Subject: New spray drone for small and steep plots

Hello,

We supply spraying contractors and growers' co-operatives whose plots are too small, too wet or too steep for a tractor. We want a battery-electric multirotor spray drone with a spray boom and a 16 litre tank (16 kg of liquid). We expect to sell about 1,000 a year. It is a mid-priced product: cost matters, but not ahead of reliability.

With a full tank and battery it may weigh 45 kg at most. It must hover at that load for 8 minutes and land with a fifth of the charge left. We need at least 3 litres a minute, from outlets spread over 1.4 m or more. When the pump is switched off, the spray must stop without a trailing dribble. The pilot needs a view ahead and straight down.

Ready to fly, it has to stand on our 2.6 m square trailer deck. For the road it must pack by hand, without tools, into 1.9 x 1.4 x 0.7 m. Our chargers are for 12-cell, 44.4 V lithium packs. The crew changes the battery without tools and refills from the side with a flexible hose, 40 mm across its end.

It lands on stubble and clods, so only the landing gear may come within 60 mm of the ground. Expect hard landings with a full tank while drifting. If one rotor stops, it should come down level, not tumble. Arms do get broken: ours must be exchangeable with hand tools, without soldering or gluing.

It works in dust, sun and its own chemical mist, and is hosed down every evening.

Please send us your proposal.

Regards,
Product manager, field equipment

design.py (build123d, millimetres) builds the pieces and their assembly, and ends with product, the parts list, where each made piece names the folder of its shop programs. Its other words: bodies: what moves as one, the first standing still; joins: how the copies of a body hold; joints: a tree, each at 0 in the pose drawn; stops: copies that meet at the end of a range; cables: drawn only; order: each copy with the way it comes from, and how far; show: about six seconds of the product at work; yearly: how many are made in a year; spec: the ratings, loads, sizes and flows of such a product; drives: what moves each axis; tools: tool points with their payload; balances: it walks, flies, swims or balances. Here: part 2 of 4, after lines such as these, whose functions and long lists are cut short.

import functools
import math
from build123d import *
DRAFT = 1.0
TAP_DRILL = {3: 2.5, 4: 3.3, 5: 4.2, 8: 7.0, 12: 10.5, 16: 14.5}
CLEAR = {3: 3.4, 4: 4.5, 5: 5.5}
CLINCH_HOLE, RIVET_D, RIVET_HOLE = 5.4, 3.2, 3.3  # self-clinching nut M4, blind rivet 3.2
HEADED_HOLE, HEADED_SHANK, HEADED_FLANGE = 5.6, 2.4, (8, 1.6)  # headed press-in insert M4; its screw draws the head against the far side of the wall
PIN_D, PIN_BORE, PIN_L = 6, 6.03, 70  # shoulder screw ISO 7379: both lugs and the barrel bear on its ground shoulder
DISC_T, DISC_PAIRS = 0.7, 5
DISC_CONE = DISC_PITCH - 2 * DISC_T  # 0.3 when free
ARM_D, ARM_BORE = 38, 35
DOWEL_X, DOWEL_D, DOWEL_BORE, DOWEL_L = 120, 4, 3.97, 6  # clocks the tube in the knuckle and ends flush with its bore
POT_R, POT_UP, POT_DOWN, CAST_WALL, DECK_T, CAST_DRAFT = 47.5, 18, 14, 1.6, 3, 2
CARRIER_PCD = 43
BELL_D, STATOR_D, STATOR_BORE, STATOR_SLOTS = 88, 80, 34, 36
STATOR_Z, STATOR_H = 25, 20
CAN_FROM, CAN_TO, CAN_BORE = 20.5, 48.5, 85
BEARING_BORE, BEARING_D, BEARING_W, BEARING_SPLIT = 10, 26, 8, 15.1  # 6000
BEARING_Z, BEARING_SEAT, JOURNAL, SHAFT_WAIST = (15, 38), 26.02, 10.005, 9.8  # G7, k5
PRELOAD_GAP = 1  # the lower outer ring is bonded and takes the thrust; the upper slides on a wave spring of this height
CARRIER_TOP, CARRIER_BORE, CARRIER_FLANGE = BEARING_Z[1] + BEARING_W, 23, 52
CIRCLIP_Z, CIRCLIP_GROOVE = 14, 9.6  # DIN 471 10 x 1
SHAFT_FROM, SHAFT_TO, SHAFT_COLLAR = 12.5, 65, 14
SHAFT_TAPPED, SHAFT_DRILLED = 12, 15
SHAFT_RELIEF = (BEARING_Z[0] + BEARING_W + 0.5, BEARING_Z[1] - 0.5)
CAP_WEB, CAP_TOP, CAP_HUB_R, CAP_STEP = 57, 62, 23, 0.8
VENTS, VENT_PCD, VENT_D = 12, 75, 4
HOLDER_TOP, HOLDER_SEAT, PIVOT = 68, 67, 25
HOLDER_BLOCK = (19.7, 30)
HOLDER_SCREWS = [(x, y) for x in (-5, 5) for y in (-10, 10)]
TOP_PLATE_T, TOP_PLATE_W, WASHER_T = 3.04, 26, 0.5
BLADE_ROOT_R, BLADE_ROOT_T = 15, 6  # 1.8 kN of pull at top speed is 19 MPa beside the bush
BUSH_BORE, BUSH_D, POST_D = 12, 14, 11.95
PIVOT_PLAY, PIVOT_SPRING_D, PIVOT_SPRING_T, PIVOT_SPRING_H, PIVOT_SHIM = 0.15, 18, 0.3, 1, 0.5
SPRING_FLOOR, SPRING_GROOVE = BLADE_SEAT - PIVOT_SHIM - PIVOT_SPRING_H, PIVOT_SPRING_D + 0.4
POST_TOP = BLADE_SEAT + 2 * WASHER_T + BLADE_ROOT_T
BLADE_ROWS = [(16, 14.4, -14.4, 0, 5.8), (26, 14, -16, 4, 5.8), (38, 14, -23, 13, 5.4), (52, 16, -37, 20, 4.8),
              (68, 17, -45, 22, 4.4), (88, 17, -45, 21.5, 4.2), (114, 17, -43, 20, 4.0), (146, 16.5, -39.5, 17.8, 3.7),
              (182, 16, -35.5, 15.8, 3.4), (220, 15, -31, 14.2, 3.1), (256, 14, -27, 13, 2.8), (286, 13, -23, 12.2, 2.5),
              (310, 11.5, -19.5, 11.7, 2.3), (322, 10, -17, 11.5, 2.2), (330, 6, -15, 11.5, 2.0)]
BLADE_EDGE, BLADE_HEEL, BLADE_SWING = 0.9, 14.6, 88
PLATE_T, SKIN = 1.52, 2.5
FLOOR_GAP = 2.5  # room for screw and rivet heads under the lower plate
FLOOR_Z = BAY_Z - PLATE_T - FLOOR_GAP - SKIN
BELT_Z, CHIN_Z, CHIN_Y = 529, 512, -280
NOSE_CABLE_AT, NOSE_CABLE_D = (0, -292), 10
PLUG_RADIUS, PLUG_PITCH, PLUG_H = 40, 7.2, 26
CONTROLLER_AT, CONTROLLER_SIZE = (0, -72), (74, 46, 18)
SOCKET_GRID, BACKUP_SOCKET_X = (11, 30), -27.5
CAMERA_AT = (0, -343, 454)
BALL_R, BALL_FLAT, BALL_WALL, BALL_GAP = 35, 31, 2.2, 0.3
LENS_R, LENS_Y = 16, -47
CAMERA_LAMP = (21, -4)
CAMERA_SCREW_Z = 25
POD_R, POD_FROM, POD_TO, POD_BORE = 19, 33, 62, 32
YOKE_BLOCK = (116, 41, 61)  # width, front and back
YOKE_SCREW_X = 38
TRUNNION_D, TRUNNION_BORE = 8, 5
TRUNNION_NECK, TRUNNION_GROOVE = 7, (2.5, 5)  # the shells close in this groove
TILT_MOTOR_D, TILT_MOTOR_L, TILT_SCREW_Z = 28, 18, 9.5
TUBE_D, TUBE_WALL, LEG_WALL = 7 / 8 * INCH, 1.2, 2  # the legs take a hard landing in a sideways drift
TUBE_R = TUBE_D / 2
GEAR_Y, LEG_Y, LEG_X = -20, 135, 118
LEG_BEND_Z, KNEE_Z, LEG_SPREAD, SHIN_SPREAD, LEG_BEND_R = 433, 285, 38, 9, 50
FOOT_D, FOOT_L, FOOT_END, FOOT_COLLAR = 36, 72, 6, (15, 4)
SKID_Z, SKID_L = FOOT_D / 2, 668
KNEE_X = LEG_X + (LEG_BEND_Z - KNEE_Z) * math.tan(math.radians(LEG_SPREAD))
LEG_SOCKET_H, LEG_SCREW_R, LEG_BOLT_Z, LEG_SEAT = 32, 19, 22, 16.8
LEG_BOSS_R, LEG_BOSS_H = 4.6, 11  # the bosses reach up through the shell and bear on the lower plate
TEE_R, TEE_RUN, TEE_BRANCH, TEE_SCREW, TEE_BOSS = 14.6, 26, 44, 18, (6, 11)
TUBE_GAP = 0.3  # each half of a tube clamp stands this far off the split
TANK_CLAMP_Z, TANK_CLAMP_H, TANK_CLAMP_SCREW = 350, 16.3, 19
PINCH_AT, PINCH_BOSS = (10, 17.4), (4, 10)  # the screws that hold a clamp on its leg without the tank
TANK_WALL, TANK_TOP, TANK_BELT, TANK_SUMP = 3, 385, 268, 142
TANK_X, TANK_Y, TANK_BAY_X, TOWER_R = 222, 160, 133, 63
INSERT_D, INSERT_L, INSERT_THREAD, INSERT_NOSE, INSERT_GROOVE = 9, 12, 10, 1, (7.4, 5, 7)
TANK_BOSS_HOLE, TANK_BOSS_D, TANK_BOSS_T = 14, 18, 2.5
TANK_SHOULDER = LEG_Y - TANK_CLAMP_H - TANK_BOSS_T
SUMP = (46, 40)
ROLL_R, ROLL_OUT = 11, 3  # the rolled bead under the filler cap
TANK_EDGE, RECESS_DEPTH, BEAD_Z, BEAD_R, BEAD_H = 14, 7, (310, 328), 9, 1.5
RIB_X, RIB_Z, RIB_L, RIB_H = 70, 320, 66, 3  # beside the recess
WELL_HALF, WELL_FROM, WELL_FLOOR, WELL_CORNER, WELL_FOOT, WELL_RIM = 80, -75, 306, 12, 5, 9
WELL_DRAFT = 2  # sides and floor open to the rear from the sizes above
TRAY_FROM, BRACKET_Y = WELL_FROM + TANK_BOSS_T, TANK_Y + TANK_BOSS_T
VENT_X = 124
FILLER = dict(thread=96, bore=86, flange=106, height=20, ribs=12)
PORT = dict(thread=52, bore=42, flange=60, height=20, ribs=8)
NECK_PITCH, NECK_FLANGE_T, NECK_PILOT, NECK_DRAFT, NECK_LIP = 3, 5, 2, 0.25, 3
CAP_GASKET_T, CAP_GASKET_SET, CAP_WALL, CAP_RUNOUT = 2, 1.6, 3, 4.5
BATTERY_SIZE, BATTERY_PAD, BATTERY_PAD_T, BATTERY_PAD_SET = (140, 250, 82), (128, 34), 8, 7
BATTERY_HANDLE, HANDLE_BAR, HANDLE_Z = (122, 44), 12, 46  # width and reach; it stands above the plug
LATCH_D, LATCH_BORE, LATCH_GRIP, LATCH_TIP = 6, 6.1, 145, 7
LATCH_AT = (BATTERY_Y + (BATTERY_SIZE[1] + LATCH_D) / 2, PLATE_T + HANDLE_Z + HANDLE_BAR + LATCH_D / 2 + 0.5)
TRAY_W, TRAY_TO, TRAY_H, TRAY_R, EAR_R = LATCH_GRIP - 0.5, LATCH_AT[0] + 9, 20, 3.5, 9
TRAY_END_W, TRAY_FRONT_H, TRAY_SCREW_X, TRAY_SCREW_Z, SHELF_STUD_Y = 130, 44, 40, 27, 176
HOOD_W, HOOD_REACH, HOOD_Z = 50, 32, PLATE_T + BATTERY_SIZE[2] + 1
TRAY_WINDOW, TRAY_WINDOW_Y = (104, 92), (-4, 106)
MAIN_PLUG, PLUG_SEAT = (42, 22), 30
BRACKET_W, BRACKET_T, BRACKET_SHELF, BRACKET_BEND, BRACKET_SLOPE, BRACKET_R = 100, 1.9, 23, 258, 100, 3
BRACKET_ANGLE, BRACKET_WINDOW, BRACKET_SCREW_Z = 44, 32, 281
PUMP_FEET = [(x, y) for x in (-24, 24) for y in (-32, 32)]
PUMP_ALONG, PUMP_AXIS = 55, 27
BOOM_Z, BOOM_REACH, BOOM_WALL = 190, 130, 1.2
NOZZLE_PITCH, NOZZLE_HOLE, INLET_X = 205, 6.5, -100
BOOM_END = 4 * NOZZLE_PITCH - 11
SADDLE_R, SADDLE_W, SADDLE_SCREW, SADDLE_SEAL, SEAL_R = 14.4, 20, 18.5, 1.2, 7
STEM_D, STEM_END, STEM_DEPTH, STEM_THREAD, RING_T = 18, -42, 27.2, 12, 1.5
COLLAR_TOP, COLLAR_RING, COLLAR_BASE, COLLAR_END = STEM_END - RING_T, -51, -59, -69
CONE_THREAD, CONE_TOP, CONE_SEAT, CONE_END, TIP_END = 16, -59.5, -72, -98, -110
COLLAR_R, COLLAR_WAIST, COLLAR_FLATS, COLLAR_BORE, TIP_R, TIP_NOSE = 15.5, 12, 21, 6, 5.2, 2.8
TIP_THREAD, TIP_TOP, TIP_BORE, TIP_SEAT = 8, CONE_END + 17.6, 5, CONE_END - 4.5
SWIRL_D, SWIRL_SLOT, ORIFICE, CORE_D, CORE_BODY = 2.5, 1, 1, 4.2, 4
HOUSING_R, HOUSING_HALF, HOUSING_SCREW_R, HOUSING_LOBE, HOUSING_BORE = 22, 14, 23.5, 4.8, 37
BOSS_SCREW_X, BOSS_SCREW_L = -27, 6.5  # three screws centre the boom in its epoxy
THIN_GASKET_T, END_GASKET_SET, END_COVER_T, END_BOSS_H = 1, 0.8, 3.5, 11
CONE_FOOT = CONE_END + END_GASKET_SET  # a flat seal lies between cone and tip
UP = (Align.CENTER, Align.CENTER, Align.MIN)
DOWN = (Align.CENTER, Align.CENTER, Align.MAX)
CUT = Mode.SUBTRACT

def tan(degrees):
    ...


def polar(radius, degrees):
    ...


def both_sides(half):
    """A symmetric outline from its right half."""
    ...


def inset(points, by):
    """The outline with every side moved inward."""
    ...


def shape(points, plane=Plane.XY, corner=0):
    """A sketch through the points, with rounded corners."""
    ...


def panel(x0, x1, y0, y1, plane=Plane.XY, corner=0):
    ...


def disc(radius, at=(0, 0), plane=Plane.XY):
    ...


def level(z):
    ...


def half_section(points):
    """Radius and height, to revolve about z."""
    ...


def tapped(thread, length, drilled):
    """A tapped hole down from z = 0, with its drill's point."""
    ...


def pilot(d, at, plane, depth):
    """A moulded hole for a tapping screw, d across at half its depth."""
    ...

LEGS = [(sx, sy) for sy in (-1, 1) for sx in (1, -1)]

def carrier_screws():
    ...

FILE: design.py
# ---------------------------------------------------------------- motor and propeller

def make_stator_carrier():
    seat, post, waist, flange = BEARING_SEAT / 2, STATOR_BORE / 2, CARRIER_BORE / 2, CARRIER_FLANGE / 2
    foot, low, high = BEARING_Z[0], BEARING_Z[0] + BEARING_W, BEARING_Z[1] - PRELOAD_GAP
    with BuildPart() as carrier:
        revolve(half_section([(seat + 0.3, foot), (post - 0.4, foot), (post, foot + 0.4), (post, POT_UP), (flange, POT_UP), (flange, STATOR_Z), (post - 0.03, STATOR_Z),
                              (post - 0.03, CARRIER_TOP - 0.5), (post - 0.53, CARRIER_TOP), (seat + 0.3, CARRIER_TOP), (seat, CARRIER_TOP - 0.3), (seat, high), (waist, high), (waist, low), (seat, low), (seat, foot + 0.3)]))
        with Locations(*carrier_screws()):
            Hole(2)  # M4
    return carrier.part


def make_rotor_shaft():
    r, collar, groove, waist = JOURNAL / 2, SHAFT_COLLAR / 2, CIRCLIP_GROOVE / 2, SHAFT_WAIST / 2
    low, high = SHAFT_RELIEF
    with BuildPart() as shaft:
        revolve(half_section([(0, SHAFT_FROM), (r - 0.4, SHAFT_FROM), (r, SHAFT_FROM + 0.4), (r, CIRCLIP_Z - 0.1), (groove, CIRCLIP_Z - 0.1), (groove, CIRCLIP_Z + 1), (r, CIRCLIP_Z + 1),
                              (r, low), (waist, low), (waist, high), (r, high), (r, CARRIER_TOP), (collar, CARRIER_TOP), (collar, CAP_WEB), (r - 0.02, CAP_WEB), (r - 0.02, SHAFT_TO - 0.4), (r - 0.42, SHAFT_TO), (0, SHAFT_TO)]))
        with Locations((0, 0, SHAFT_TO)):
            add(tapped(5, SHAFT_TAPPED, SHAFT_DRILLED), mode=CUT)
    return shaft.part


CAP_OUTSIDE = [(CAP_HUB_R, CAP_TOP), (CAP_HUB_R + CAP_STEP, CAP_TOP - CAP_STEP), (31.5, CAP_TOP - CAP_STEP), (32.5, CAP_TOP - 1.8), (33.5, CAP_WEB), (40.5, CAP_WEB - 1), (BELL_D / 2, 52.5), (BELL_D / 2, CAN_TO)]
CAP_INSIDE = [(40.6, CARRIER_TOP), (40.6, 51), (38.5, 53.5), (32, 54), (29, CAP_WEB)]


def make_rotor_cap():
    with BuildPart() as cap:
        spigot = CAN_BORE / 2 - 0.03
        revolve(half_section([(BEARING_BORE / 2, CAP_TOP), *CAP_OUTSIDE, (spigot, CAN_TO), (spigot, CARRIER_TOP + 0.3), (spigot - 0.3, CARRIER_TOP), *CAP_INSIDE, (BEARING_BORE / 2, CAP_WEB)]))
        with PolarLocations(VENT_PCD / 2, VENTS):
            Hole(VENT_D / 2)
        with Locations(*HOLDER_SCREWS):
            Hole(1.5)  # M3
    return cap.part


def make_blade_holder():
    with BuildPart() as holder:
        with BuildSketch(level(CAP_TOP)):
            SlotCenterToCenter(2 * PIVOT, HOLDER_BLOCK[1])
        extrude(amount=HOLDER_TOP - CAP_TOP)
        with BuildSketch(level(HOLDER_TOP)):
            RectangleRounded(*HOLDER_BLOCK, 3)  # the blades' stop
            with Locations((-PIVOT, 0), (PIVOT, 0)):
                Circle(POST_D / 2)
        extrude(amount=POST_TOP - HOLDER_TOP)
        with BuildSketch(level(HOLDER_TOP)):
            with Locations((-PIVOT, 0), (PIVOT, 0)):
                Circle(SPRING_GROOVE / 2)
                Circle(POST_D / 2, mode=CUT)
        extrude(amount=SPRING_FLOOR - HOLDER_TOP, mode=CUT)
        with Locations((0, 0, POST_TOP)):
            with Locations((-PIVOT, 0), (PIVOT, 0)):
                Hole(2.5)  # M5
            with Locations(*HOLDER_SCREWS):
                CounterBoreHole(CLEAR[3] / 2, 3.1, POST_TOP - HOLDER_SEAT)
            Hole(CLEAR[5] / 2)
        with Locations((0, 0, CAP_TOP)):
            Cylinder(BEARING_BORE / 2 + 0.05, SHAFT_TO - CAP_TOP + 0.3, align=UP, mode=CUT)
    return holder.part


def make_blade_plate():
    with BuildPart() as plate:
        with BuildSketch():
            SlotCenterToCenter(2 * PIVOT, TOP_PLATE_W)
            Circle(5.1, mode=CUT)  # the shaft screw's head
            with Locations((-PIVOT, 0), (PIVOT, 0)):
                Circle(CLEAR[5] / 2, mode=CUT)
            with Locations((-PIVOT / 2, 0), (PIVOT / 2, 0)):
                SlotOverall(10, 5, rotation=90, mode=CUT)
        extrude(amount=TOP_PLATE_T)
    return plate.part


def aerofoil(x, lead, trail, pitch, thick, hand):
    """A blade's section; near the root it is an oval, further out its underside is nearly flat."""
    blend = min(max((x - BLADE_ROWS[0][0]) / 40, 0), 1)
    body, edge, upper = thick - BLADE_EDGE, BLADE_EDGE / 2, 0.5 + 0.35 * blend
    chord = (0, 0.06, 0.18, 0.36, 0.6, 0.82, 1)
    swell = [a + (b - a) * blend for a, b in zip((0, 0.5, 0.8, 0.97, 0.98, 0.8, 0), (0, 0.5, 0.87, 1, 0.78, 0.4, 0))]
    ys = [lead + (trail - lead) * u for u in chord]
    with BuildSketch(Plane.YZ.offset(x)) as sketch:
        with BuildLine():
            top = Spline([(hand * y, y * tan(pitch) + edge + body * upper * s) for y, s in zip(ys, swell)])
            under = Spline([(hand * y, y * tan(pitch) - edge - body * (1 - upper) * s) for y, s in zip(ys, swell)])
            Line(top @ 0, under @ 0)
            Line(top @ 1, under @ 1)
        make_face()
    return sketch.sketch


def make_blade(hand, reamed=True):
    """hand 1 turns anticlockwise seen from above."""
    neck = BLADE_ROWS[0][0]
    with BuildSketch() as root:
        with BuildLine():
            eye = CenterArc((0, 0), BLADE_ROOT_R, 90, 180)
            Polyline(eye @ 0, (neck + 2, BLADE_ROOT_R), (neck + 2, -BLADE_ROOT_R), eye @ 1)
        make_face()
        split(bisect_by=Plane.YZ.offset(-BLADE_HEEL))  # land for the gate
    with BuildPart() as blade:
        loft([aerofoil(*row, hand) for row in BLADE_ROWS])
        extrude(root.sketch, BLADE_ROOT_T / 2, both=True, taper=3)
        if reamed:
            Hole(BUSH_D / 2)
        else:
            extrude(disc(BUSH_D / 2 - 0.6), BLADE_ROOT_T / 2, both=True, taper=-0.6, mode=CUT)
    return blade.part


# ---------------------------------------------------------------- camera

def yoke_pocket(wall):
    """The yoke's arms and cross block, drawn in by wall."""
    half, front, back = YOKE_BLOCK[0] / 2, *YOKE_BLOCK[1:]
    start = POD_R + 0.5 - wall if wall else 8
    plan = inset(both_sides([(0, front), (half - 17, front), (half - 17, start), (half, start), (half, back)])[1:], wall)
    with BuildPart() as body:
        extrude(shape(plan), 11 - wall, taper=DRAFT)
        extrude(shape(plan), -11 - bool(wall), taper=-DRAFT if wall else DRAFT)
        extrude(panel(wall - half, half - wall, front + wall, back - wall), CHIN_Z - CAMERA_AT[2] - wall, taper=DRAFT)
    return body.part


def pod_bore(side):
    """The room for the tilt motor or the trunnion's collar."""
    steps = [(-1, 0), (-1, TRUNNION_D / 2 + 0.15), (3, TRUNNION_D / 2 + 0.15), (3, TILT_MOTOR_D / 2 + 0.3), (9, POD_BORE / 2 - 0.2), (POD_TO - POD_FROM, POD_BORE / 2), (POD_TO - POD_FROM, 0)]
    with BuildPart() as bore:
        revolve(shape([(side * (POD_FROM + x), r) for x, r in steps]), Axis.X)
    return bore.part


def make_camera_yoke():
    top, middle = CHIN_Z - CAMERA_AT[2], NOSE_CABLE_AT[1] - CAMERA_AT[1]
    with BuildPart() as yoke:
        add(yoke_pocket(0))
        add(yoke_pocket(SKIN), mode=CUT)
        for s in (-1, 1):
            revolve(shape([(s * (POD_FROM - 0.2), 0), (s * POD_FROM, POD_R - 5), (s * (POD_FROM + 2.5), POD_R - 1.5), (s * (POD_FROM + 7), POD_R - 1.5), (s * (POD_FROM + 8), POD_R), (s * POD_TO, POD_R), (s * POD_TO, 0)]), Axis.X)
            add(pod_bore(s), mode=CUT)
            extrude(panel(s * 45, s * 54, 12, 24, level(-20)), 24, taper=DRAFT, mode=CUT)  # cable way into the pod
            extrude(disc(4.2, (s * YOKE_SCREW_X, middle), level(top - 12)), 11, taper=-DRAFT)
            add(pilot(3.4, (s * YOKE_SCREW_X, middle), level(top - 12), 12), mode=CUT)
        with Locations((0, middle, top)):
            Cylinder(5, 8, mode=CUT)
        with Locations(*[(POD_FROM, 0, z) for z in (-TILT_SCREW_Z, TILT_SCREW_Z)]):
            Cylinder(CLEAR[3] / 2, 8, rotation=(0, 90, 0), mode=CUT)
    return yoke.part


def ball_half(side):
    """Half of the camera's ball, toward +y (1) or -y (-1), with the seats of both trunnions."""
    with BuildPart() as half:
        for wall, mode in ((0, Mode.ADD), (BALL_WALL, CUT)):
            with BuildPart(mode=mode):
                Sphere(BALL_R - wall, rotation=(90, 0, 0))
                extrude(panel(wall - BALL_FLAT, BALL_FLAT - wall, -40, 40, Plane.XZ), -side * 40, taper=1.5, mode=Mode.INTERSECT)
        for d, reach in ((TRUNNION_D, BALL_R), (TRUNNION_NECK, -BALL_R)):
            extrude(disc(d / 2, plane=Plane.YZ), reach, mode=CUT)
    return half.part


def ahead(y):
    """The camera's cross section at y, facing forward."""
    return Plane.XZ.offset(-y)


def make_camera_front():
    with BuildPart() as nose:
        extrude(disc(LENS_R + 1, plane=ahead(-26)), -26 - LENS_Y, taper=3)  # lens barrel
        extrude(disc(7, CAMERA_LAMP, ahead(-18)), 17, taper=3)  # lamp boss
        extrude(shape([(-13, 20), (13, 20), (10, 38), (-10, 38)], ahead(0), 2), 27, taper=6)  # crest
        Sphere(BALL_R - 1, rotation=(90, 0, 0), mode=CUT)
    with BuildPart() as chin:  # the lower screw's recess
        extrude(panel(-5, 5, -45, 5 - CAMERA_SCREW_Z, ahead(0), 4.8), 30, taper=-0.6)
        Sphere(BALL_R - 1, rotation=(90, 0, 0), mode=Mode.INTERSECT)
    with BuildPart() as front:
        add(ball_half(-1))
        add(nose.part)
        extrude(shape([(-9, 28), (9, 28), (7.8, 35.5), (-7.8, 35.5)], ahead(0), 1), 23, taper=5, mode=CUT)
        add(chin.part)
        extrude(disc(5, (0, CAMERA_SCREW_Z), ahead(0)), 27, taper=-0.6)
        extrude(disc(3, (0, CAMERA_SCREW_Z), ahead(-4)), 30, taper=-0.6, mode=CUT)
        extrude(panel(-3, 3, -45, 3 - CAMERA_SCREW_Z, ahead(-4), 2.8), 30, taper=-0.6, mode=CUT)
        for z in (-CAMERA_SCREW_Z, CAMERA_SCREW_Z):
            extrude(disc(1.6, (0, z), ahead(-4)), -4, taper=-0.6, mode=CUT)
        extrude(disc(LENS_R - 1.8, plane=ahead(-20)), -20 - LENS_Y - 2.5, taper=2, mode=CUT)
        extrude(disc(10, plane=ahead(-30)), 20, mode=CUT)
        extrude(disc(4.1, CAMERA_LAMP, ahead(-15)), 25, taper=0.6, mode=CUT)
        split(bisect_by=ahead(-BALL_GAP))  # the screws draw both shells onto trunnion and shaft
    return front.part


def make_camera_back():
    with BuildPart() as bosses:
        for z in (-CAMERA_SCREW_Z, CAMERA_SCREW_Z):
            extrude(disc(3.2, (0, z), ahead(0)), -30, taper=-0.6)
        Sphere(BALL_R - 1, rotation=(90, 0, 0), mode=Mode.INTERSECT)
    with BuildPart() as back:
        add(ball_half(1))
        add(bosses.part)
        for z in (-CAMERA_SCREW_Z, CAMERA_SCREW_Z):
            add(pilot(2.25, (0, z), ahead(0), -19), mode=CUT)
        with Locations((BALL_FLAT - BALL_WALL / 2, TRUNNION_D / 2, 0)):
            Box(BALL_WALL - 0.3, 2, 7)  # bears on the flat of the motor's shaft
    return back.part


TRUNNION_PROFILE = [(TRUNNION_D / 2 - 0.4, 0), (TRUNNION_D / 2, 0.4), (TRUNNION_D / 2, 10), (6, 10), (6, 12)]


def make_camera_trunnion():
    with BuildPart() as trunnion:
        revolve(half_section([(TRUNNION_BORE / 2, 0), *TRUNNION_PROFILE, (TRUNNION_BORE / 2, 12)]))
        revolve(panel(TRUNNION_NECK / 2, TRUNNION_D, *TRUNNION_GROOVE, Plane.XZ), mode=CUT)
    return trunnion.part


def make_pod_cap():
    plug = POD_BORE / 2 + 0.2
    with BuildPart() as cap:
        revolve(half_section([(plug - 2, -5), (plug - 0.6, -5), (plug, -4), (plug, 0), (POD_R, 0), (POD_R - 0.2, 1.5), (POD_R - 2, 3.2), (13, 3.2), (12.5, 2.6), (0, 2.6), (0, 0.4), (plug - 2.2, 0.4)]))
    return cap.part


# ---------------------------------------------------------------- landing gear

def shin_x(z):
    return KNEE_X + (KNEE_Z - z) * tan(SHIN_SPREAD)


def leg_corners():
    """The leg's centre line, x out and z up, from its upper end to the skid."""
    dx, dz = polar(TUBE_R + 0.3, 90 + SHIN_SPREAD)
    return [(LEG_X, FLOOR_Z), (LEG_X, LEG_BEND_Z), (KNEE_X, KNEE_Z), (shin_x(SKID_Z) + dx, SKID_Z + dz)]


def tube_sketch(plane, wall=TUBE_WALL):
    with BuildSketch(plane) as sketch:
        Circle(TUBE_R)
        Circle(TUBE_R - wall, mode=CUT)
    return sketch.sketch


def make_leg():
    with BuildPart() as leg:
        with BuildLine(Plane.XZ) as path:
            FilletPolyline(*leg_corners(), radius=LEG_BEND_R)
        sweep(tube_sketch(Plane((LEG_X, 0, FLOOR_Z)), LEG_WALL), path.line)
        with Locations((LEG_X, 0, FLOOR_Z - LEG_BOLT_Z)):
            Cylinder(CLEAR[4] / 2, 30, rotation=(90, 0, 0), mode=CUT)
    return leg.part


def make_straight_tube(length):
    with BuildPart() as tube:
        extrude(tube_sketch(Plane.YZ), length / 2, both=True)
    return tube.part


STAY_L = BOOM_REACH - TUBE_D - 0.6


def make_leg_socket(drilled=True):
    with BuildPart() as socket:
        extrude(disc(18), -4, taper=3)
        extrude(disc(15), -LEG_SOCKET_H, taper=0.6)
        for angle in (0, 120, 240):
            for height in (-LEG_BOSS_H, SKIN + FLOOR_GAP):
                extrude(disc(LEG_BOSS_R, polar(LEG_SCREW_R, angle)), height, taper=DRAFT)
            add(pilot(CLEAR[4], polar(LEG_SCREW_R, angle), level(SKIN + FLOOR_GAP), -LEG_BOSS_H - SKIN - FLOOR_GAP), mode=CUT)
        extrude(panel(-5.5, 5.5, -LEG_SEAT, LEG_SEAT), -LEG_SOCKET_H + 3, taper=0.6)  # seats of the cross bolt
        extrude(disc(TUBE_R + 0.4), -LEG_SOCKET_H, taper=0.55, mode=CUT)
        if drilled:
            with Locations((0, 0, -LEG_BOLT_Z)):
                Cylinder(CLEAR[4] / 2, 40, rotation=(90, 0, 0), mode=CUT)
    return socket.part


def make_tee_half():
    """The run lies along x, the branch along y; two of these clamp both tubes."""
    with BuildPart() as tee:
        revolve(shape([(-TEE_RUN - 3, 0), (-TEE_RUN + 0.8, TEE_R), (TEE_RUN - 0.8, TEE_R), (TEE_RUN + 3, 0)]), Axis.X)
        revolve(shape([(0, 0), (TEE_R - 0.3, 0), (TEE_R - 0.3, TEE_BRANCH - 0.8), (0, TEE_BRANCH + 3)]), Axis.Y)
        extrude(shape([(-TEE_RUN + 1, 8), (TEE_RUN - 1, 8), (TEE_RUN - 1, 20), (13, TEE_BRANCH - 2), (-13, TEE_BRANCH - 2), (1 - TEE_RUN, 20)]), 3.5, taper=3)
        for side, height in zip((-1, 1), TEE_BOSS):
            extrude(disc(5, (side * TEE_SCREW, TEE_SCREW + 1)), height, taper=DRAFT)
        split(bisect_by=level(TUBE_GAP))
        Cylinder(TUBE_R, 80, rotation=(0, 90, 0), mode=CUT)
        Cylinder(TUBE_R - 0.01, 60, rotation=(-90, 0, 0), align=UP, mode=CUT)
        for side, d, height in zip((-1, 1), (CLEAR[4], 3.4), TEE_BOSS):
            add(pilot(d, (side * TEE_SCREW, TEE_SCREW + 1), Plane.XY, height), mode=CUT)
    return tee.part


def make_foot():
    r, (collar, reach), top = FOOT_D / 2, FOOT_COLLAR, FOOT_L - FOOT_END
    face = [(0, 1.5), (4, 1.5), (4.5, 0), (r - 5.5, 0), (r - 5, 1), (r - 4.2, 1), (r - 3.7, 0), (r - 2.5, 0), (r - 0.4, 2.5)]  # dimple and ring
    with BuildPart() as foot:
        revolve(half_section([*((x, z - FOOT_END) for x, z in face), (r, top - 2), (r - 2, top), (collar, top), (collar - 0.3, top + reach),
                              (TUBE_R + 0.5, top + reach), (TUBE_R - 0.6, top + reach - 3), (TUBE_R - 0.8, 0), (0, 0)]))
    return foot.part


def make_tank_clamp():
    with BuildPart() as clamp:
        revolve(shape([(-14, 0), (-10.5, TEE_R), (10.5, TEE_R), (14, 0)]), Axis.X)
        extrude(panel(-6.5, 6.5, -TANK_CLAMP_SCREW, TANK_CLAMP_SCREW), 4, taper=3)
        for y in (-TANK_CLAMP_SCREW, TANK_CLAMP_SCREW):
            extrude(disc(6, (0, y)), TANK_CLAMP_H, taper=DRAFT)
        extrude(panel(0, PINCH_AT[0], -PINCH_AT[1] - 3, PINCH_AT[1] + 3), 3, taper=3)
        for side, height in zip((1, -1), PINCH_BOSS):
            extrude(disc(3.4, (PINCH_AT[0], side * PINCH_AT[1])), height, taper=DRAFT)
        extrude(panel(-1.6, 1.6, -TANK_CLAMP_SCREW, TANK_CLAMP_SCREW), TANK_CLAMP_H - 0.5, taper=DRAFT)
        split(bisect_by=level(TUBE_GAP))
        Cylinder(TUBE_R, 40, rotation=(0, 90, 0), mode=CUT)
        for y in (-TANK_CLAMP_SCREW, TANK_CLAMP_SCREW):
            extrude(disc(CLEAR[5] / 2 + 0.15, (0, y)), TANK_CLAMP_H, taper=0.55, mode=CUT)
        for side, d, height in zip((1, -1), (3.2, 2.3), PINCH_BOSS):
            add(pilot(d, (PINCH_AT[0], side * PINCH_AT[1]), Plane.XY, height), mode=CUT)
    return clamp.part


# ---------------------------------------------------------------- tank

def tank_plan(wall, z):
    with BuildSketch(level(z)) as plan:
        Rectangle(2 * (TANK_X - wall), 2 * (TANK_SHOULDER - wall))
        Rectangle(2 * (TANK_BAY_X - wall), 2 * (TANK_Y - wall))
        with Locations((TANK_X, 0)):
            Circle(TOWER_R - wall)
        outer = lambda v: abs(v.Y) > TANK_Y - 10 or abs(v.X) > TANK_X - 10 and abs(v.Y) > TANK_SHOULDER - 10
        inner = plan.vertices().filter_by(lambda v: not outer(v) and abs(v.Y) > 1)
        corners = plan.vertices().filter_by(outer)
        fillet(corners, 18 - wall)
        fillet(plan.vertices().filter_by(lambda v: any((Vector(v) - Vector(w)).length < 0.01 for w in inner)), 12 + wall)
    return plan.sketch


def funnel_sketch(wall, z):
    spread = [(side - sump) / (TANK_BELT - TANK_SUMP) for side, sump in zip((TANK_X, TANK_Y), SUMP)]
    x, y = [sump + (z - TANK_SUMP) * k - wall * math.hypot(1, k) for sump, k in zip(SUMP, spread)]
    return panel(-x, x, -y, y, level(z), 22 - wall)

@functools.cache
def tank_body(wall):
    """The tank as a solid, drawn in by wall: a cross-shaped plan between a funnel and a crowned roof."""
    with BuildPart() as funnel:
        loft([funnel_sketch(wall, TANK_SUMP + wall), funnel_sketch(wall, TANK_TOP + 10)])
        fillet(funnel.faces().sort_by(Axis.Z)[0].edges(), 12 - wall)
    roof = inset(both_sides([(200, 0), (200, TANK_TOP - 36), (TANK_SHOULDER + 14, TANK_TOP)]), wall)
    with BuildPart() as body:
        extrude(tank_plan(wall, TANK_SUMP - 5), TANK_TOP - TANK_SUMP + 10)
        extrude(shape(roof, Plane.YZ, 30 - wall), 320, both=True, mode=Mode.INTERSECT)
        fillet(outline_edges(body, wall, TANK_BELT, TANK_TOP + 1), TANK_EDGE - wall)
        add(funnel.part, mode=Mode.INTERSECT)
        fillet(outline_edges(body, wall, 0, TANK_TOP - 50), TANK_EDGE - wall)
        with Locations((TANK_X, 0, TANK_TOP - ROLL_R - 1)):
            Torus(TOWER_R + ROLL_OUT - ROLL_R, ROLL_R - wall, rotation=(0, 0, 180))
        # recessed panel in the front face, with two beads
        grow, floor = wall * tan(20), RECESS_DEPTH + wall - TANK_Y
        with BuildPart(mode=CUT) as recess:
            extrude(panel(-60 - grow, 60 + grow, 284 - grow, 354 + grow, Plane.XZ.offset(TANK_Y - wall), 16 + grow), -RECESS_DEPTH, taper=50)
            fillet(recess.faces().sort_by(Axis.Y)[-1].edges(), 5 + wall)
        for z in BEAD_Z:
            with BuildPart() as bead:
                with Locations((0, floor + BEAD_R - wall - BEAD_H, z)):
                    Cylinder(BEAD_R - wall, 92 - 2 * wall, rotation=(0, 90, 0))
                fillet(bead.edges().filter_by(GeomType.CIRCLE), BEAD_R - wall - 1)
                split(bisect_by=Plane.XZ.offset(-floor - 1))
        with BuildPart() as ribs:
            with Locations(*[(x, BEAD_R - RIB_H - TANK_Y, RIB_Z) for x in (-RIB_X, RIB_X)]):
                Cylinder(BEAD_R - wall, RIB_L - 2 * wall)
            fillet(ribs.edges().filter_by(GeomType.CIRCLE), BEAD_R - wall - 1)
            split(bisect_by=Plane.XZ.offset(TANK_Y - wall - 1))
        with BuildPart(mode=CUT) as well:
            extrude(panel(-WELL_HALF - wall, WELL_HALF + wall, WELL_FLOOR - wall, TANK_TOP + 50, Plane.XZ.offset(wall - WELL_FROM)), -2 * TANK_Y, taper=-WELL_DRAFT)
            fillet(well.edges().filter_by(Axis.Z), WELL_CORNER + wall)
            fillet(well.faces().sort_by(Axis.Z)[0].edges(), WELL_FOOT + wall)
        fillet(body.edges(Select.NEW), WELL_RIM - wall)
    return body.part


def outline_edges(body, wall, low, high):
    """Where the tank's upright walls end, between two heights."""
    outline = tank_plan(wall, 0).face().outer_wire()
    between = lambda box: low < box.min.Z and box.max.Z < high and box.size.X + box.size.Y > 0.01
    return body.edges().filter_by(lambda e: between(e.bounding_box()) and outline.distance_to(((e @ 0.5).X, (e @ 0.5).Y, 0)) < 0.01)


def tank_clamp_x():
    return LEG_X + (LEG_BEND_Z - TANK_CLAMP_Z) * tan(LEG_SPREAD)


def tank_inserts():
    """Where the bosses sit on the wall, facing out: leg clamps, tray and pump bracket."""
    dx, dz = polar(TANK_CLAMP_SCREW, LEG_SPREAD)
    clamps = [Plane((sx * (tank_clamp_x() + s * dx), sy * TANK_SHOULDER, TANK_CLAMP_Z + s * dz), z_dir=(0, sy, 0)) for sx, sy in LEGS for s in (-1, 1)]
    return clamps + [Plane((s * TRAY_SCREW_X, y, z), z_dir=(0, 1, 0)) for y, z in ((WELL_FROM, WELL_FLOOR + TRAY_SCREW_Z), (TANK_Y, BRACKET_SCREW_Z)) for s in (-1, 1)]


NECKS = [(FILLER, Plane((TANK_X, 0, TANK_TOP))), (PORT, Plane((VENT_X, 0, TANK_TOP))), (PORT, Plane((0, 0, TANK_SUMP), x_dir=(-1, 0, 0), z_dir=(0, 0, -1)))]


def make_tank():
    with BuildPart() as tank:
        add(tank_body(0))
        add(tank_body(TANK_WALL), mode=CUT)
        for size, plane in NECKS:
            with Locations(plane):
                Cylinder(size["bore"] / 2 + 2, 12, mode=CUT)
        with Locations(*tank_inserts()):
            Hole(TANK_BOSS_HOLE / 2, 2 * TANK_WALL)
    return tank.part


def make_tank_boss():
    r, flange, foot = TANK_BOSS_HOLE / 2 - 0.1, TANK_BOSS_D / 2, -INSERT_L - TANK_BOSS_T
    with BuildPart() as boss:
        revolve(half_section([(0, 0), (flange - 0.1, 0), (flange, -TANK_BOSS_T), (r, -TANK_BOSS_T), (r - 0.15, foot + 1.5), (r - 1.65, foot), (0, foot)]))
        revolve(insert_section(), mode=CUT)
    return boss.part


def insert_section():
    r, (groove, start, end) = INSERT_D / 2, INSERT_GROOVE
    return half_section([(0, 0), (r, 0), (r, -start), (groove / 2, -start), (groove / 2, -end), (r, -end), (r, INSERT_NOSE - INSERT_L), (r - INSERT_NOSE, -INSERT_L), (0, -INSERT_L)])


def neck_top(size):
    return NECK_FLANGE_T + size["height"]


def make_neck(size, machined=True):
    r, bore, top, flange = size["thread"] / 2, size["bore"] / 2, neck_top(size), size["flange"] / 2
    if machined:
        side = [(r - 2.1, NECK_FLANGE_T), (r - 2.1, NECK_FLANGE_T + 5), (r, NECK_FLANGE_T + 5), (r, top - NECK_LIP - 1), (r - 1, top - NECK_LIP), (r - 2, top - NECK_LIP), (r - 2, top)]
    else:
        side = [(r + 0.3, NECK_FLANGE_T), (r + 0.1, top)]
    with BuildPart() as neck:
        revolve(half_section([(bore, -NECK_PILOT), (bore + 1.8, -NECK_PILOT), (bore + 1.8, 0), (flange, 0), (flange - 0.1, NECK_FLANGE_T - 1.5), (flange - 1.5, NECK_FLANGE_T), *side, (bore + NECK_DRAFT, top)]))
    return neck.part


CAP_FROM = NECK_FLANGE_T + 1.5


def make_cap(size, machined=True):
    """A screw cap as it sits on its neck; the small one has a hose port."""
    r, ceiling = size["thread"] / 2, neck_top(size) + CAP_GASKET_SET
    top, core = ceiling + CAP_WALL, r - 0.55 * NECK_PITCH
    if size is FILLER:
        crown = [(r - 6, top), (r - 7, top + 2), (r - 10, top + 2), (r - 11, top), (25, top), (22, top + 5), (12, top + 7), (0, top + 7.5)]
        under = [(0, top + 4.5), (11.5, top + 4), (20, top + 2.4), (23.3, ceiling)]
    else:
        crown = [(r - 5, top), (r - 6, top + 1.5), (r - 8.5, top + 1.5), (r - 9.5, top), (9.6, top), (9.4, top + 7), (0, top + 7)]
        under = [(0, ceiling)]
    bore = [(core - 0.05, ceiling), *([(core, ceiling - CAP_RUNOUT), (r, ceiling - CAP_RUNOUT), (r, CAP_FROM)] if machined else [(core + 0.15, CAP_FROM)])]
    with BuildPart() as cap:
        revolve(half_section([(0, CAP_FROM), (r + 3.3, CAP_FROM), (r + 3, top - 2), (r + 1, top), *crown]))
        for k in range(size["ribs"]):
            extrude(panel(r - 7, r + 4.8, -2, 2, level(CAP_FROM).rotated((0, 0, 360 / size["ribs"] * k)), 1), top - CAP_FROM + 0.6, taper=2)
        revolve(half_section([(0, CAP_FROM), *under, *bore]), mode=CUT)
        if size is PORT:
            extrude(disc(STEM_THREAD / 2 if machined else 5.1, plane=level(top + 7)), -11, taper=0 if machined else 0.6, mode=CUT)
    return cap.part


def cap_port_z():
    return neck_top(PORT) + CAP_GASKET_SET + CAP_WALL + 7


def make_ring(outside, bore, thick):
    with BuildPart() as ring:
        with BuildSketch():
            Circle(outside / 2)
            Circle(bore / 2, mode=CUT)
        extrude(amount=thick)
    return ring.part


def make_cap_gasket(size):
    return make_ring(size["thread"] - 3.5, size["bore"], CAP_GASKET_T)


def shelf_studs():
    return [(side * TRAY_SCREW_X, SHELF_STUD_Y) for side in (-1, 1)]


def tray_holes():
    with BuildSketch() as holes:
        with Locations(*shelf_studs()):
            Circle(2)  # flush clinch studs M4
        with Locations(*[(0, y) for y in TRAY_WINDOW_Y]):
            RectangleRounded(*TRAY_WINDOW, 12)
    return holes.sketch


def tray_side():
    """A side wall above its bend, along the tray and up: a low rail that ends in the ear for the pin."""
    (y, z), foot, start = LATCH_AT, TRAY_R + PLATE_T, TRAY_FROM + TRAY_R + 2 * PLATE_T
    with BuildSketch() as side:
        add(shape([(start, foot), (TRAY_TO, foot), (TRAY_TO, z + EAR_R), (y - EAR_R, z + EAR_R), (y - 4 * EAR_R, TRAY_H), (start, TRAY_H)]))
        fillet(side.vertices().filter_by(lambda v: v.Y > foot + 1), EAR_R - 2)
        with Locations(LATCH_AT):
            Circle(LATCH_BORE / 2, mode=CUT)
    return side.sketch


def tray_front():
    """The front wall between its bends, across the tray and up: it backs the pad and narrows to the hood."""
    with BuildSketch() as front:
        add(shape(both_sides([(TRAY_END_W / 2, TRAY_R + PLATE_T), (TRAY_END_W / 2, TRAY_FRONT_H), (HOOD_W / 2, TRAY_FRONT_H + 8), (HOOD_W / 2, HOOD_Z - TRAY_R)])))
        with Locations((-TRAY_SCREW_X, TRAY_SCREW_Z), (TRAY_SCREW_X, TRAY_SCREW_Z)):
            Circle(CLEAR[5] / 2, mode=CUT)
    return front.sketch


def make_battery_tray():
    """Lies level in the tank's well, between the well's front wall and the pump bracket's shelf. It is open to the rear."""
    half, end, hood, outer = TRAY_W / 2, TRAY_END_W / 2, HOOD_W / 2, TRAY_R + PLATE_T
    start, nose = TRAY_FROM + outer + PLATE_T, TRAY_FROM + outer
    with BuildPart() as tray:
        extrude(panel(outer - half, half - outer, start, TRAY_TO), PLATE_T)
        extrude(panel(-end, end, nose, start), PLATE_T)
        extrude(tray_holes(), PLATE_T, mode=CUT)
        for side in (-1, 1):
            revolve(panel(start, TRAY_TO, 0, PLATE_T, Plane.YZ.offset(side * (half - outer))), Axis((side * (half - outer), 0, outer), (0, -side, 0)), 90)
            extrude(Plane.YZ.offset(side * half) * tray_side(), PLATE_T, dir=(-side, 0, 0))
        revolve(panel(-end, end, 0, PLATE_T, Plane.XZ.offset(-nose)), Axis((0, nose, outer), (-1, 0, 0)), 90)
        extrude(Plane.XZ.offset(-TRAY_FROM) * tray_front(), PLATE_T, dir=(0, 1, 0))
        revolve(panel(-hood, hood, HOOD_Z, HOOD_Z + PLATE_T, Plane.XZ.offset(-nose)), Axis((0, nose, HOOD_Z - TRAY_R), (1, 0, 0)), 90)
        extrude(panel(-hood, hood, nose, TRAY_FROM + HOOD_REACH, level(HOOD_Z)), PLATE_T)
    return tray.part


def make_battery_pad():
    with BuildPart() as pad:
        with BuildSketch():
            RectangleRounded(*BATTERY_PAD, 5)
            with Locations((-TRAY_SCREW_X, 0), (TRAY_SCREW_X, 0)):
                Circle(6, mode=CUT)
        extrude(amount=BATTERY_PAD_T)
    return pad.part


def bracket_slope(along):
    """The outer face of the pump bracket's sloping leg, in the bracket's own coordinates."""
    outer, (c, s) = BRACKET_R + BRACKET_T, polar(1, BRACKET_ANGLE)
    return Plane((0, outer * s + along * c, outer * (1 - c) + along * s), x_dir=(-1, 0, 0), z_dir=(0, s, -c))


def bracket_screws():
    return [(side * TRAY_SCREW_X, BRACKET_BEND - BRACKET_SCREW_Z) for side in (-1, 1)]


def make_pump_bracket():
    """Hangs on the tank's rear face; its shelf props the battery tray."""
    end, half, outer = bracket_slope(BRACKET_SLOPE).origin, BRACKET_W / 2, BRACKET_R + BRACKET_T
    corner, top = outer * tan(BRACKET_ANGLE / 2), BRACKET_BEND - WELL_FLOOR
    section = panel(-half, half, 0, BRACKET_T, Plane.XZ.offset(-top - outer))
    with BuildPart() as bracket:
        with BuildLine(Plane.YZ) as line:
            FilletPolyline((top + outer, 0), (corner, 0), (end.Y, end.Z), radius=outer)
        sweep(section, line.line)
        revolve(section, Axis((0, top + outer, -BRACKET_R), (1, 0, 0)), 90)
        extrude(panel(-half, half, top, top + BRACKET_T, level(-BRACKET_R)), outer - BRACKET_SHELF)
        with Locations(*bracket_screws()):
            Cylinder(CLEAR[5] / 2, 10, mode=CUT)
        with Locations(*[(x, top, BRACKET_Y + BRACKET_T - y) for x, y in shelf_studs()]):
            Cylinder(CLEAR[4] / 2, 10, rotation=(90, 0, 0), mode=CUT)
        with Locations(bracket_slope(PUMP_ALONG)):
            Cylinder(BRACKET_WINDOW / 2, 10, mode=CUT)
            with Locations(*PUMP_FEET):
                Cylinder(CLEAR[4] / 2, 10, mode=CUT)
    return bracket.part


# ---------------------------------------------------------------- boom

def nozzle_xs():
    return [k * NOZZLE_PITCH for k in range(-3, 4)]


def make_boom_tube():
    with BuildPart() as boom:
        extrude(tube_sketch(Plane.YZ, BOOM_WALL), BOOM_END, both=True)
        with Locations(*[(x, 0, 0) for x in nozzle_xs()]):
            Cylinder(NOZZLE_HOLE / 2, TUBE_D, align=DOWN, mode=CUT)
        with Locations((INLET_X, 0, 0)):
            Cylinder(NOZZLE_HOLE / 2, TUBE_D, rotation=(-90, 0, 0), align=UP, mode=CUT)  # feed
    return boom.part


def saddle_band(side):
    with BuildPart() as band:
        revolve(shape([(-SADDLE_W / 2 - 3, 0), (-SADDLE_W / 2 + 0.7, SADDLE_R), (SADDLE_W / 2 - 0.7, SADDLE_R), (SADDLE_W / 2 + 3, 0)]), Axis.X)
        with BuildSketch():
            SlotCenterToCenter(2 * SADDLE_SCREW, 13, rotation=90)
        extrude(amount=side * 3.6, taper=3)
        split(bisect_by=level(side * TUBE_GAP), keep=Keep.TOP if side > 0 else Keep.BOTTOM)
    return band.part


def stem_bore(machined):
    """The tapped socket for a nozzle collar, up from the stem's end."""
    core = TAP_DRILL[STEM_THREAD] / 2
    if machined:
        side = [(STEM_THREAD / 2, 0), (STEM_THREAD / 2, 11), (core, 11), (core, 15), (core - 0.3, 15 + 0.3 / tan(59))]
    else:
        side = [(core - 0.13, 0)]
    return half_section([(0, STEM_END), *[(r, STEM_END + z) for r, z in side], (core - 0.42, STEM_END + STEM_DEPTH), (0, STEM_END + STEM_DEPTH)])


def seal_ring(outer, inner, bore):
    """A ring about the nozzle's hole, curved between two radii of the boom."""
    with BuildPart() as ring:
        Cylinder(outer, 30, rotation=(0, 90, 0))
        Cylinder(inner, 30, rotation=(0, 90, 0), mode=CUT)
        extrude(disc(SEAL_R), -20, mode=Mode.INTERSECT)
        Cylinder(bore / 2, 40, mode=CUT)
    return ring.part


def make_nozzle_saddle(machined=True):
    spigot = NOZZLE_HOLE / 2 - 0.15
    with BuildPart() as saddle:
        add(saddle_band(-1))
        extrude(disc(STEM_D / 2 + 0.2, plane=level(-6)), STEM_END + 6, taper=0.55)
        for y in (-SADDLE_SCREW, SADDLE_SCREW):
            extrude(disc(3.4, (0, y), level(-1)), -9.5, taper=DRAFT)
        Cylinder(TUBE_R, 40, rotation=(0, 90, 0), mode=CUT)
        with BuildPart(mode=CUT):  # the seal's recess
            Cylinder(TUBE_R + SADDLE_SEAL, 30, rotation=(0, 90, 0))
            extrude(disc(SEAL_R + 0.7), -20, mode=Mode.INTERSECT)
        extrude(disc(spigot, plane=level(-13)), 4, taper=DRAFT)
        revolve(stem_bore(machined), mode=CUT)
        Cylinder(1.9, 60, mode=CUT)
        for y in (-SADDLE_SCREW, SADDLE_SCREW):
            add(pilot(2.3, (0, y), Plane.XY, -10.5), mode=CUT)
    return saddle.part


def make_nozzle_strap():
    with BuildPart() as strap:
        extrude(panel(-9, 9, -6, 13.5, level(2), 2), 17, taper=DRAFT)  # block on the crown
        for y in (-3.5, 4.75):
            extrude(panel(-6.5, 6.5, y, y + 6.3, level(19), 1), -14, taper=DRAFT, mode=CUT)
        add(saddle_band(1))
        Cylinder(TUBE_R, 40, rotation=(0, 90, 0), mode=CUT)
        with Locations((0, -SADDLE_SCREW), (0, SADDLE_SCREW)):
            Hole(1.6)
    return strap.part


def make_saddle_seal():
    with BuildPart() as seal:
        add(seal_ring(TUBE_R + SADDLE_SEAL, TUBE_R - 0.3, NOZZLE_HOLE - 0.2))
    return seal.part


def make_nozzle_collar():
    top, neck, low, bore = COLLAR_TOP + 10, STEM_THREAD / 2, CONE_THREAD / 2, COLLAR_BORE / 2
    with BuildPart() as collar:
        revolve(half_section([(bore, top), (neck - 1, top), (neck, top - 1), (neck, COLLAR_TOP + 2.5), (neck - 1.05, COLLAR_TOP + 2.5), (neck - 1.05, COLLAR_TOP), (COLLAR_WAIST - 1, COLLAR_TOP), (COLLAR_WAIST, COLLAR_TOP - 1), (COLLAR_WAIST, COLLAR_RING),
                              (COLLAR_R - 1, COLLAR_RING), (COLLAR_R, COLLAR_RING - 1), (COLLAR_R, COLLAR_BASE + 2), (COLLAR_R - 2, COLLAR_BASE), (low - 1.05, COLLAR_BASE), (low - 1.05, COLLAR_BASE - 2.5), (low, COLLAR_BASE - 2.5),
                              (low, COLLAR_END + 1), (low - 1, COLLAR_END), (4.5, COLLAR_END), (4.5, COLLAR_END + 20), (bore, COLLAR_END + 20 + (4.5 - bore) / tan(59))]))
        with BuildSketch(level(COLLAR_RING)):
            Circle(COLLAR_R)
            RegularPolygon(COLLAR_FLATS / 2, 6, major_radius=False, mode=CUT)
        extrude(amount=COLLAR_TOP - COLLAR_RING, mode=CUT)
    return collar.part


def make_nozzle_cone(machined=True):
    core, chamber = TAP_DRILL[CONE_THREAD] / 2, [(5.9, CONE_SEAT), (4.8, TIP_TOP)]
    if machined:
        bore = [(CONE_THREAD / 2, CONE_TOP), (CONE_THREAD / 2, CONE_SEAT + 2.4), (core, CONE_SEAT + 2.4), (core, CONE_SEAT), *chamber, (TIP_THREAD / 2, TIP_TOP), (TIP_THREAD / 2, CONE_FOOT)]
    else:
        bore = [(core - 0.05, CONE_TOP), (core - 0.18, CONE_SEAT), *chamber, (3.45, TIP_TOP), (3.28, CONE_FOOT)]
    with BuildPart() as cone:
        revolve(half_section([*bore, (6.6, CONE_FOOT), (7.1, CONE_FOOT + 1.5), (10.8, CONE_SEAT + 1), (16.6, CONE_SEAT + 1.6), (17, CONE_SEAT + 3), (16.6, CONE_SEAT + 4.6), (11.7, CONE_SEAT + 5.4), (11.4, CONE_TOP)]))
    return cone.part


def tip_floor(radius):
    """The cone that the drill leaves in the tip, on which the swirl core sits."""
    return TIP_SEAT - (TIP_BORE / 2 - radius) / tan(59)


SWIRL_END = TIP_END + 1 + (SWIRL_D - ORIFICE) / 2 / tan(59)


def make_nozzle_tip():
    r, relief = TIP_THREAD / 2, TIP_THREAD / 2 - 0.7
    with BuildPart() as tip:
        revolve(half_section([(TIP_BORE / 2, TIP_TOP), (r - 0.6, TIP_TOP), (r, TIP_TOP - 0.6), (r, CONE_END + 1.6), (relief, CONE_END + 1.6), (relief, CONE_END), (TIP_R, CONE_END), (TIP_R, CONE_END - 5), (TIP_NOSE, CONE_END - 7),
                              (TIP_NOSE, TIP_END + 1.2), (TIP_NOSE - 1.2, TIP_END), (ORIFICE / 2, TIP_END), (ORIFICE / 2, TIP_END + 1), (SWIRL_D / 2, SWIRL_END), (SWIRL_D / 2, tip_floor(SWIRL_D / 2)), (TIP_BORE / 2, TIP_SEAT)]))
    return tip.part


def make_swirl_core():
    r, chamber, roof, body = CORE_D / 2, SWIRL_D / 2, tip_floor(SWIRL_D / 2 + 0.45) + SWIRL_SLOT, TIP_SEAT + CORE_BODY
    with BuildPart() as core:
        revolve(half_section([(0, body), (r + 0.05, body), (r, tip_floor(r)), (chamber, tip_floor(chamber)), (chamber, roof), (0, roof)]))
        for side in (-1, 1):
            extrude(panel(0, side * CORE_D, side * (chamber - SWIRL_SLOT), side * chamber, level(roof)), -3, mode=CUT)
        with BuildSketch(level(body)):
            SlotOverall(TIP_BORE - 0.3, 1.8)  # its tail ends under the anti-drip valve, which keeps it in
        extrude(amount=CONE_SEAT - 0.5 - body, taper=0.55)
    return core.part


def housing_screws():
    return [polar(HOUSING_SCREW_R, a) for a in range(0, 360, 60)]


def boss_screws():
    """The seats of the screws round the boom, facing out."""
    return [Plane((BOSS_SCREW_X, *polar(TUBE_R + BOSS_SCREW_L, a)), x_dir=(1, 0, 0), z_dir=(0, *polar(1, a))) for a in (90, 210, 330)]


def lobed_sketch(plane):
    with BuildSketch(plane) as sketch:
        Circle(HOUSING_R)
        with Locations(*housing_screws()):
            Circle(HOUSING_LOBE)
        fillet(sketch.vertices().filter_by(lambda v: abs(Vector(v).length - HOUSING_R) < 0.01), 1.5)
    return sketch.sketch


def make_end_housing(machined=True):
    """At the boom's right end; the tube comes from -x."""
    bore = HOUSING_BORE / 2
    with BuildPart() as housing:
        extrude(lobed_sketch(Plane.YZ), HOUSING_HALF, both=True, taper=0.6)
        extrude(disc(15, plane=Plane.YZ), -34, taper=0.6)
        for turn in (0, 120, 240):
            extrude(panel(-2.8, 2.8, 0, TUBE_R + BOSS_SCREW_L - BOSS_SCREW_X * tan(0.6), Plane.YZ.rotated((turn, 0, 0))), -33, taper=0.6)
        revolve(half_section([(0, -15), (STEM_D / 2, -15), (STEM_D / 2, STEM_END), (0, STEM_END)]))
        for side in (-1, 1):
            with BuildPart(mode=Mode.ADD):  # lugs on the stem
                extrude(disc(4.5, (0, STEM_END + 8), Plane.YZ), side * 14, taper=3)
                extrude(disc(2, (0, STEM_END + 8), Plane.YZ.offset(side * 14)), -side * 4, taper=3, mode=CUT)
        revolve(shape([(HOUSING_HALF, 0), (HOUSING_HALF, bore), (-11, bore - 0.3), (-11, 14.2), (-8.5, 13.9), (-8.5, TUBE_R - BOOM_WALL), (-11, TUBE_R - BOOM_WALL), (-11, TUBE_R + 0.05), (-34, TUBE_R + 0.3), (-34, 0)]), Axis.X, mode=CUT)
        revolve(stem_bore(machined), mode=CUT)
        for at in housing_screws():
            for side, d in ((1, 2.3), (-1, 4.2)):
                add(pilot(d, at, Plane.YZ.offset(side * HOUSING_HALF), -side * HOUSING_HALF), mode=CUT)
        if machined:
            with Locations(*boss_screws()):
                Hole(1.15, 8)
    return housing.part


def make_end_cover(machined=True):
    with BuildPart() as cover:
        extrude(lobed_sketch(Plane.XY), END_COVER_T, taper=2)
        revolve(half_section([(0, 0), (17, 0), (16.7, 7), (14.2, 7), (13.9, END_COVER_T), (9.6, END_COVER_T), (9.4, END_BOSS_H), (0, END_BOSS_H)]))
        with Locations(*housing_screws()):
            Hole(1.6)
        extrude(disc(STEM_THREAD / 2 if machined else 5), END_BOSS_H, taper=0 if machined else -0.6, mode=CUT)
    return cover.part


def make_end_gasket():
    with BuildPart() as gasket:
        with BuildSketch():
            add(lobed_sketch(Plane.XY))
            Circle(HOUSING_BORE / 2, mode=CUT)
            with Locations(*housing_screws()):
                Circle(1.6, mode=CUT)
        extrude(amount=THIN_GASKET_T)
    return gasket.part


# ---------------------------------------------------------------- bought parts

CAP_HEADS = {3: (5.5, 3, 2.5), 4: (7, 4, 3), 5: (8.5, 5, 4)}  # ISO 4762: diameter, height, key
BUTTON_HEADS = {3: (5.7, 1.65, 2), 4: (7.6, 2.2, 2.5), 5: (9.5, 2.75, 3)}  # ISO 7380
PAN_HEADS = {2.9: (5.5, 2.4), 4.2: (8, 3.5)}
LOCK_NUTS = {4: (7, 3.2, 5), 5: (8, 4.7, 6.2)}  # ISO 10511: flats, hexagon, height


def shank(d, length):
    return [(0, -length), (0.39 * d, -length), (d / 2, 0.12 * d - length), (d / 2, 0)]


def make_screw(d, length, heads=BUTTON_HEADS):
    across, high, key = heads[d]
    r = across / 2
    head = [(r, 0.9 * high), (0.9 * r, high)] if heads is CAP_HEADS else [(r, 0.15 * high), (0.9 * r, 0.4 * high), (0.42 * r, high)]
    with BuildPart() as screw:
        revolve(half_section([*shank(d, length), (r, 0), *head, (0, high)]))
        with BuildSketch(level(high)):
            RegularPolygon(key / 2, 6, major_radius=False)
        extrude(amount=-0.55 * high, mode=CUT)
    return screw.part


def make_tapping_screw(d, length):
    r, high = PAN_HEADS[d][0] / 2, PAN_HEADS[d][1]
    with BuildPart() as screw:
        revolve(half_section([(0, -length), (0.1 * d, -length), (d / 2, 0.8 * d - length), (d / 2, 0), (r, 0), (r, 0.58 * high), (0.65 * r, high), (0, high)]))
        with Locations((0, 0, high)):
            Box(r, 0.2 * r, high, mode=CUT)
            Box(0.2 * r, r, high, mode=CUT)
    return screw.part


def make_lock_nut(d):
    flats, hexagon, high = LOCK_NUTS[d]
    with BuildPart() as nut:
        with BuildSketch():
            RegularPolygon(flats / 2, 6, major_radius=False)
        extrude(amount=hexagon)
        extrude(disc(0.47 * flats, plane=level(hexagon)), high - hexagon, taper=15)
        Hole(d / 2)
    return nut.part


def make_clinch_nut():
    with BuildPart() as nut:
        revolve(half_section([(2, -0.9), (CLINCH_HOLE / 2, -0.9), (CLINCH_HOLE / 2, 0), (3.95, 0), (3.95, 2), (2, 2)]))
    return nut.part


def make_rivet(grip):
    """A blind rivet as it is set, with the stump of its mandrel."""
    r = RIVET_D / 2
    with BuildPart() as rivet:
        revolve(half_section([(0, 0.5), (1, 0.5), (1, 1.3), (2.3, 1.05), (3.35, 0.45), (3.35, 0), (r, 0), (r, -grip), (2.3, -grip - 0.6), (2.3, -grip - 1.6), (1.5, -grip - 4), (0, -grip - 4.4)]))
    return rivet.part


def make_shoulder_screw():
    r = PIN_D / 2
    with BuildPart() as screw:
        revolve(half_section([(0, -PIN_L - 9.5), (2, -PIN_L - 9.5), (2.5, -PIN_L - 9), (2.5, -PIN_L), (r, -PIN_L), (r, 0), (5, 0), (5, 4.1), (4.6, 4.5), (0, 4.5)]))
        with BuildSketch(level(4.5)):
            RegularPolygon(1.5, 6, major_radius=False)
        extrude(amount=-2.4, mode=CUT)
    return screw.part


def make_disc_spring():
    with BuildPart() as spring:
        revolve(half_section([(6.25, 0), (6.25, DISC_T), (3.1, DISC_T + DISC_CONE), (3.1, DISC_CONE)]))
    return spring.part


def make_pivot_spring():
    """Three waves, at its fitted height."""
    wave = (PIVOT_SPRING_H - PIVOT_SPRING_T) / 2
    rims = [Edge.make_spline([(*polar(d / 2, a), wave + wave * math.cos(math.radians(3 * a))) for a in range(0, 360, 10)], periodic=True) for d in (BUSH_BORE + 0.2, PIVOT_SPRING_D)]
    with BuildPart() as spring:
        extrude(Face.make_surface_from_curves(*rims), PIVOT_SPRING_T, dir=(0, 0, 1))
    return spring.part


def make_headed_insert():
    r, flange = HEADED_HOLE / 2, HEADED_FLANGE[0] / 2
    with BuildPart() as insert:
        revolve(half_section([(2, -HEADED_SHANK), (r - 0.3, -HEADED_SHANK), (r, 0.3 - HEADED_SHANK), (r, 0), (flange, 0), (flange, HEADED_FLANGE[1]), (2, HEADED_FLANGE[1])]))
    return insert.part


def make_clinch_stud():
    with BuildPart() as stud:
        Cylinder(2, 10, align=UP)
        chamfer(stud.edges().sort_by(Axis.Z)[-1], 0.45)
    return stud.part


def make_dowel():
    with BuildPart() as dowel:
        Cylinder(DOWEL_D / 2, DOWEL_L, align=UP)
        chamfer(dowel.edges().filter_by(GeomType.CIRCLE), 0.4)
    return dowel.part


def make_insert():
    with BuildPart() as insert:
        Cylinder(2.5, 6, align=DOWN)
        Hole(2)
    return insert.part


def make_tank_insert():
    """Its knurl is left off"""
    with BuildPart() as insert:
        revolve(insert_section())
        Cylinder(2.5, INSERT_THREAD, align=DOWN, mode=CUT)
    return insert.part


def make_o_ring():
    with BuildPart() as ring:
        Torus(ARM_D / 2 + 1, 1)
    return ring.part


def make_circlip():
    with BuildPart() as clip:
        with BuildSketch():
            with Locations((0, 0.36)):
                Circle(6.24)
            with Locations((-2.7, -5.5), (2.7, -5.5)):
                Circle(2)
                Circle(0.75, mode=CUT)
            Circle(CIRCLIP_GROOVE / 2, mode=CUT)
            Rectangle(2.4, 10, align=(Align.CENTER, Align.MAX), mode=CUT)
        extrude(amount=1)
    return clip.part


def make_stator():
    pitch = 360 / STATOR_SLOTS
    with BuildPart() as stator:
        with BuildSketch(level(STATOR_Z)):
            Circle(STATOR_D / 2)
            Circle(STATOR_BORE / 2, mode=CUT)
            with PolarLocations(STATOR_D / 2 - 5, STATOR_SLOTS):
                Rectangle(12, 1, mode=CUT)
            with PolarLocations(CARRIER_PCD / 2 + 1, 8):
                Circle(3.5, mode=CUT)
        extrude(amount=STATOR_H)
        with BuildSketch(level(STATOR_Z - 3.5)):
            with PolarLocations(STATOR_D / 2 - 6, STATOR_SLOTS, start_angle=pitch / 2):
                Rectangle(9, 4)  # coils
        extrude(amount=STATOR_H + 7)
    return stator.part


def make_magnet_ring():
    with BuildPart() as ring:
        revolve(half_section([(CAN_BORE / 2, CAN_FROM), (BELL_D / 2, CAN_FROM), (BELL_D / 2, CAN_TO), (CAN_BORE / 2, CAN_TO)]))
        with BuildSketch(level(STATOR_Z)):
            with PolarLocations(STATOR_D / 2 + 1.8, 42):
                Rectangle(2.6, 5)  # magnets
        extrude(amount=STATOR_H)
    return ring.part


def make_module(size, corner=3):
    """An electronic unit in its case."""
    with BuildPart() as module:
        extrude(panel(-size[0] / 2, size[0] / 2, -size[1] / 2, size[1] / 2, corner=corner), size[2])
        chamfer(module.edges().group_by(Axis.Z)[-1], 1)
    return module.part


def make_flight_controller():
    with BuildPart() as controller:
        add(make_module(CONTROLLER_SIZE))
        with Locations((0, 0, CONTROLLER_SIZE[2])):
            with GridLocations(*SOCKET_GRID, 6, 2):
                Box(8, 5, 4, mode=CUT)  # keyed sockets
            with Locations((BACKUP_SOCKET_X, 0)):
                Box(8, 5, 4, mode=CUT)
    return controller.part


def make_power_plug():
    with BuildPart() as plug:
        extrude(shape([(-7.8, -4.1), (5.3, -4.1), (7.8, -1.6), (7.8, 1.6), (5.3, 4.1), (-7.8, 4.1)]), PLUG_H)
        with Locations((0, -4.1, PLUG_H / 2), (0, 4.1, PLUG_H / 2)):
            Box(20, 0.8, 0.6, mode=CUT)
    return plug.part


def make_battery():
    (w, length, h), (span, reach) = BATTERY_SIZE, BATTERY_HANDLE
    with BuildPart() as battery:
        Box(w, length, h, align=UP)
        fillet(battery.edges(), 5)
        with BuildSketch(level(HANDLE_Z)):
            with Locations((0, length / 2)):
                RectangleRounded(span, 2 * reach, HANDLE_BAR + 4)
                RectangleRounded(span - 2 * HANDLE_BAR, 2 * (reach - HANDLE_BAR), 4, mode=CUT)
        extrude(amount=HANDLE_BAR)
        with Locations((0, length / 2, PLUG_SEAT)):
            Box(MAIN_PLUG[0] - 0.04, 16, MAIN_PLUG[1] - 0.04, mode=CUT)  # grips the plug
    return battery.part


def make_battery_plug():
    with BuildPart() as plug:
        with BuildSketch(Plane.XZ.offset(8)):
            RectangleRounded(*MAIN_PLUG, 3)
        extrude(amount=-44)
    return plug.part
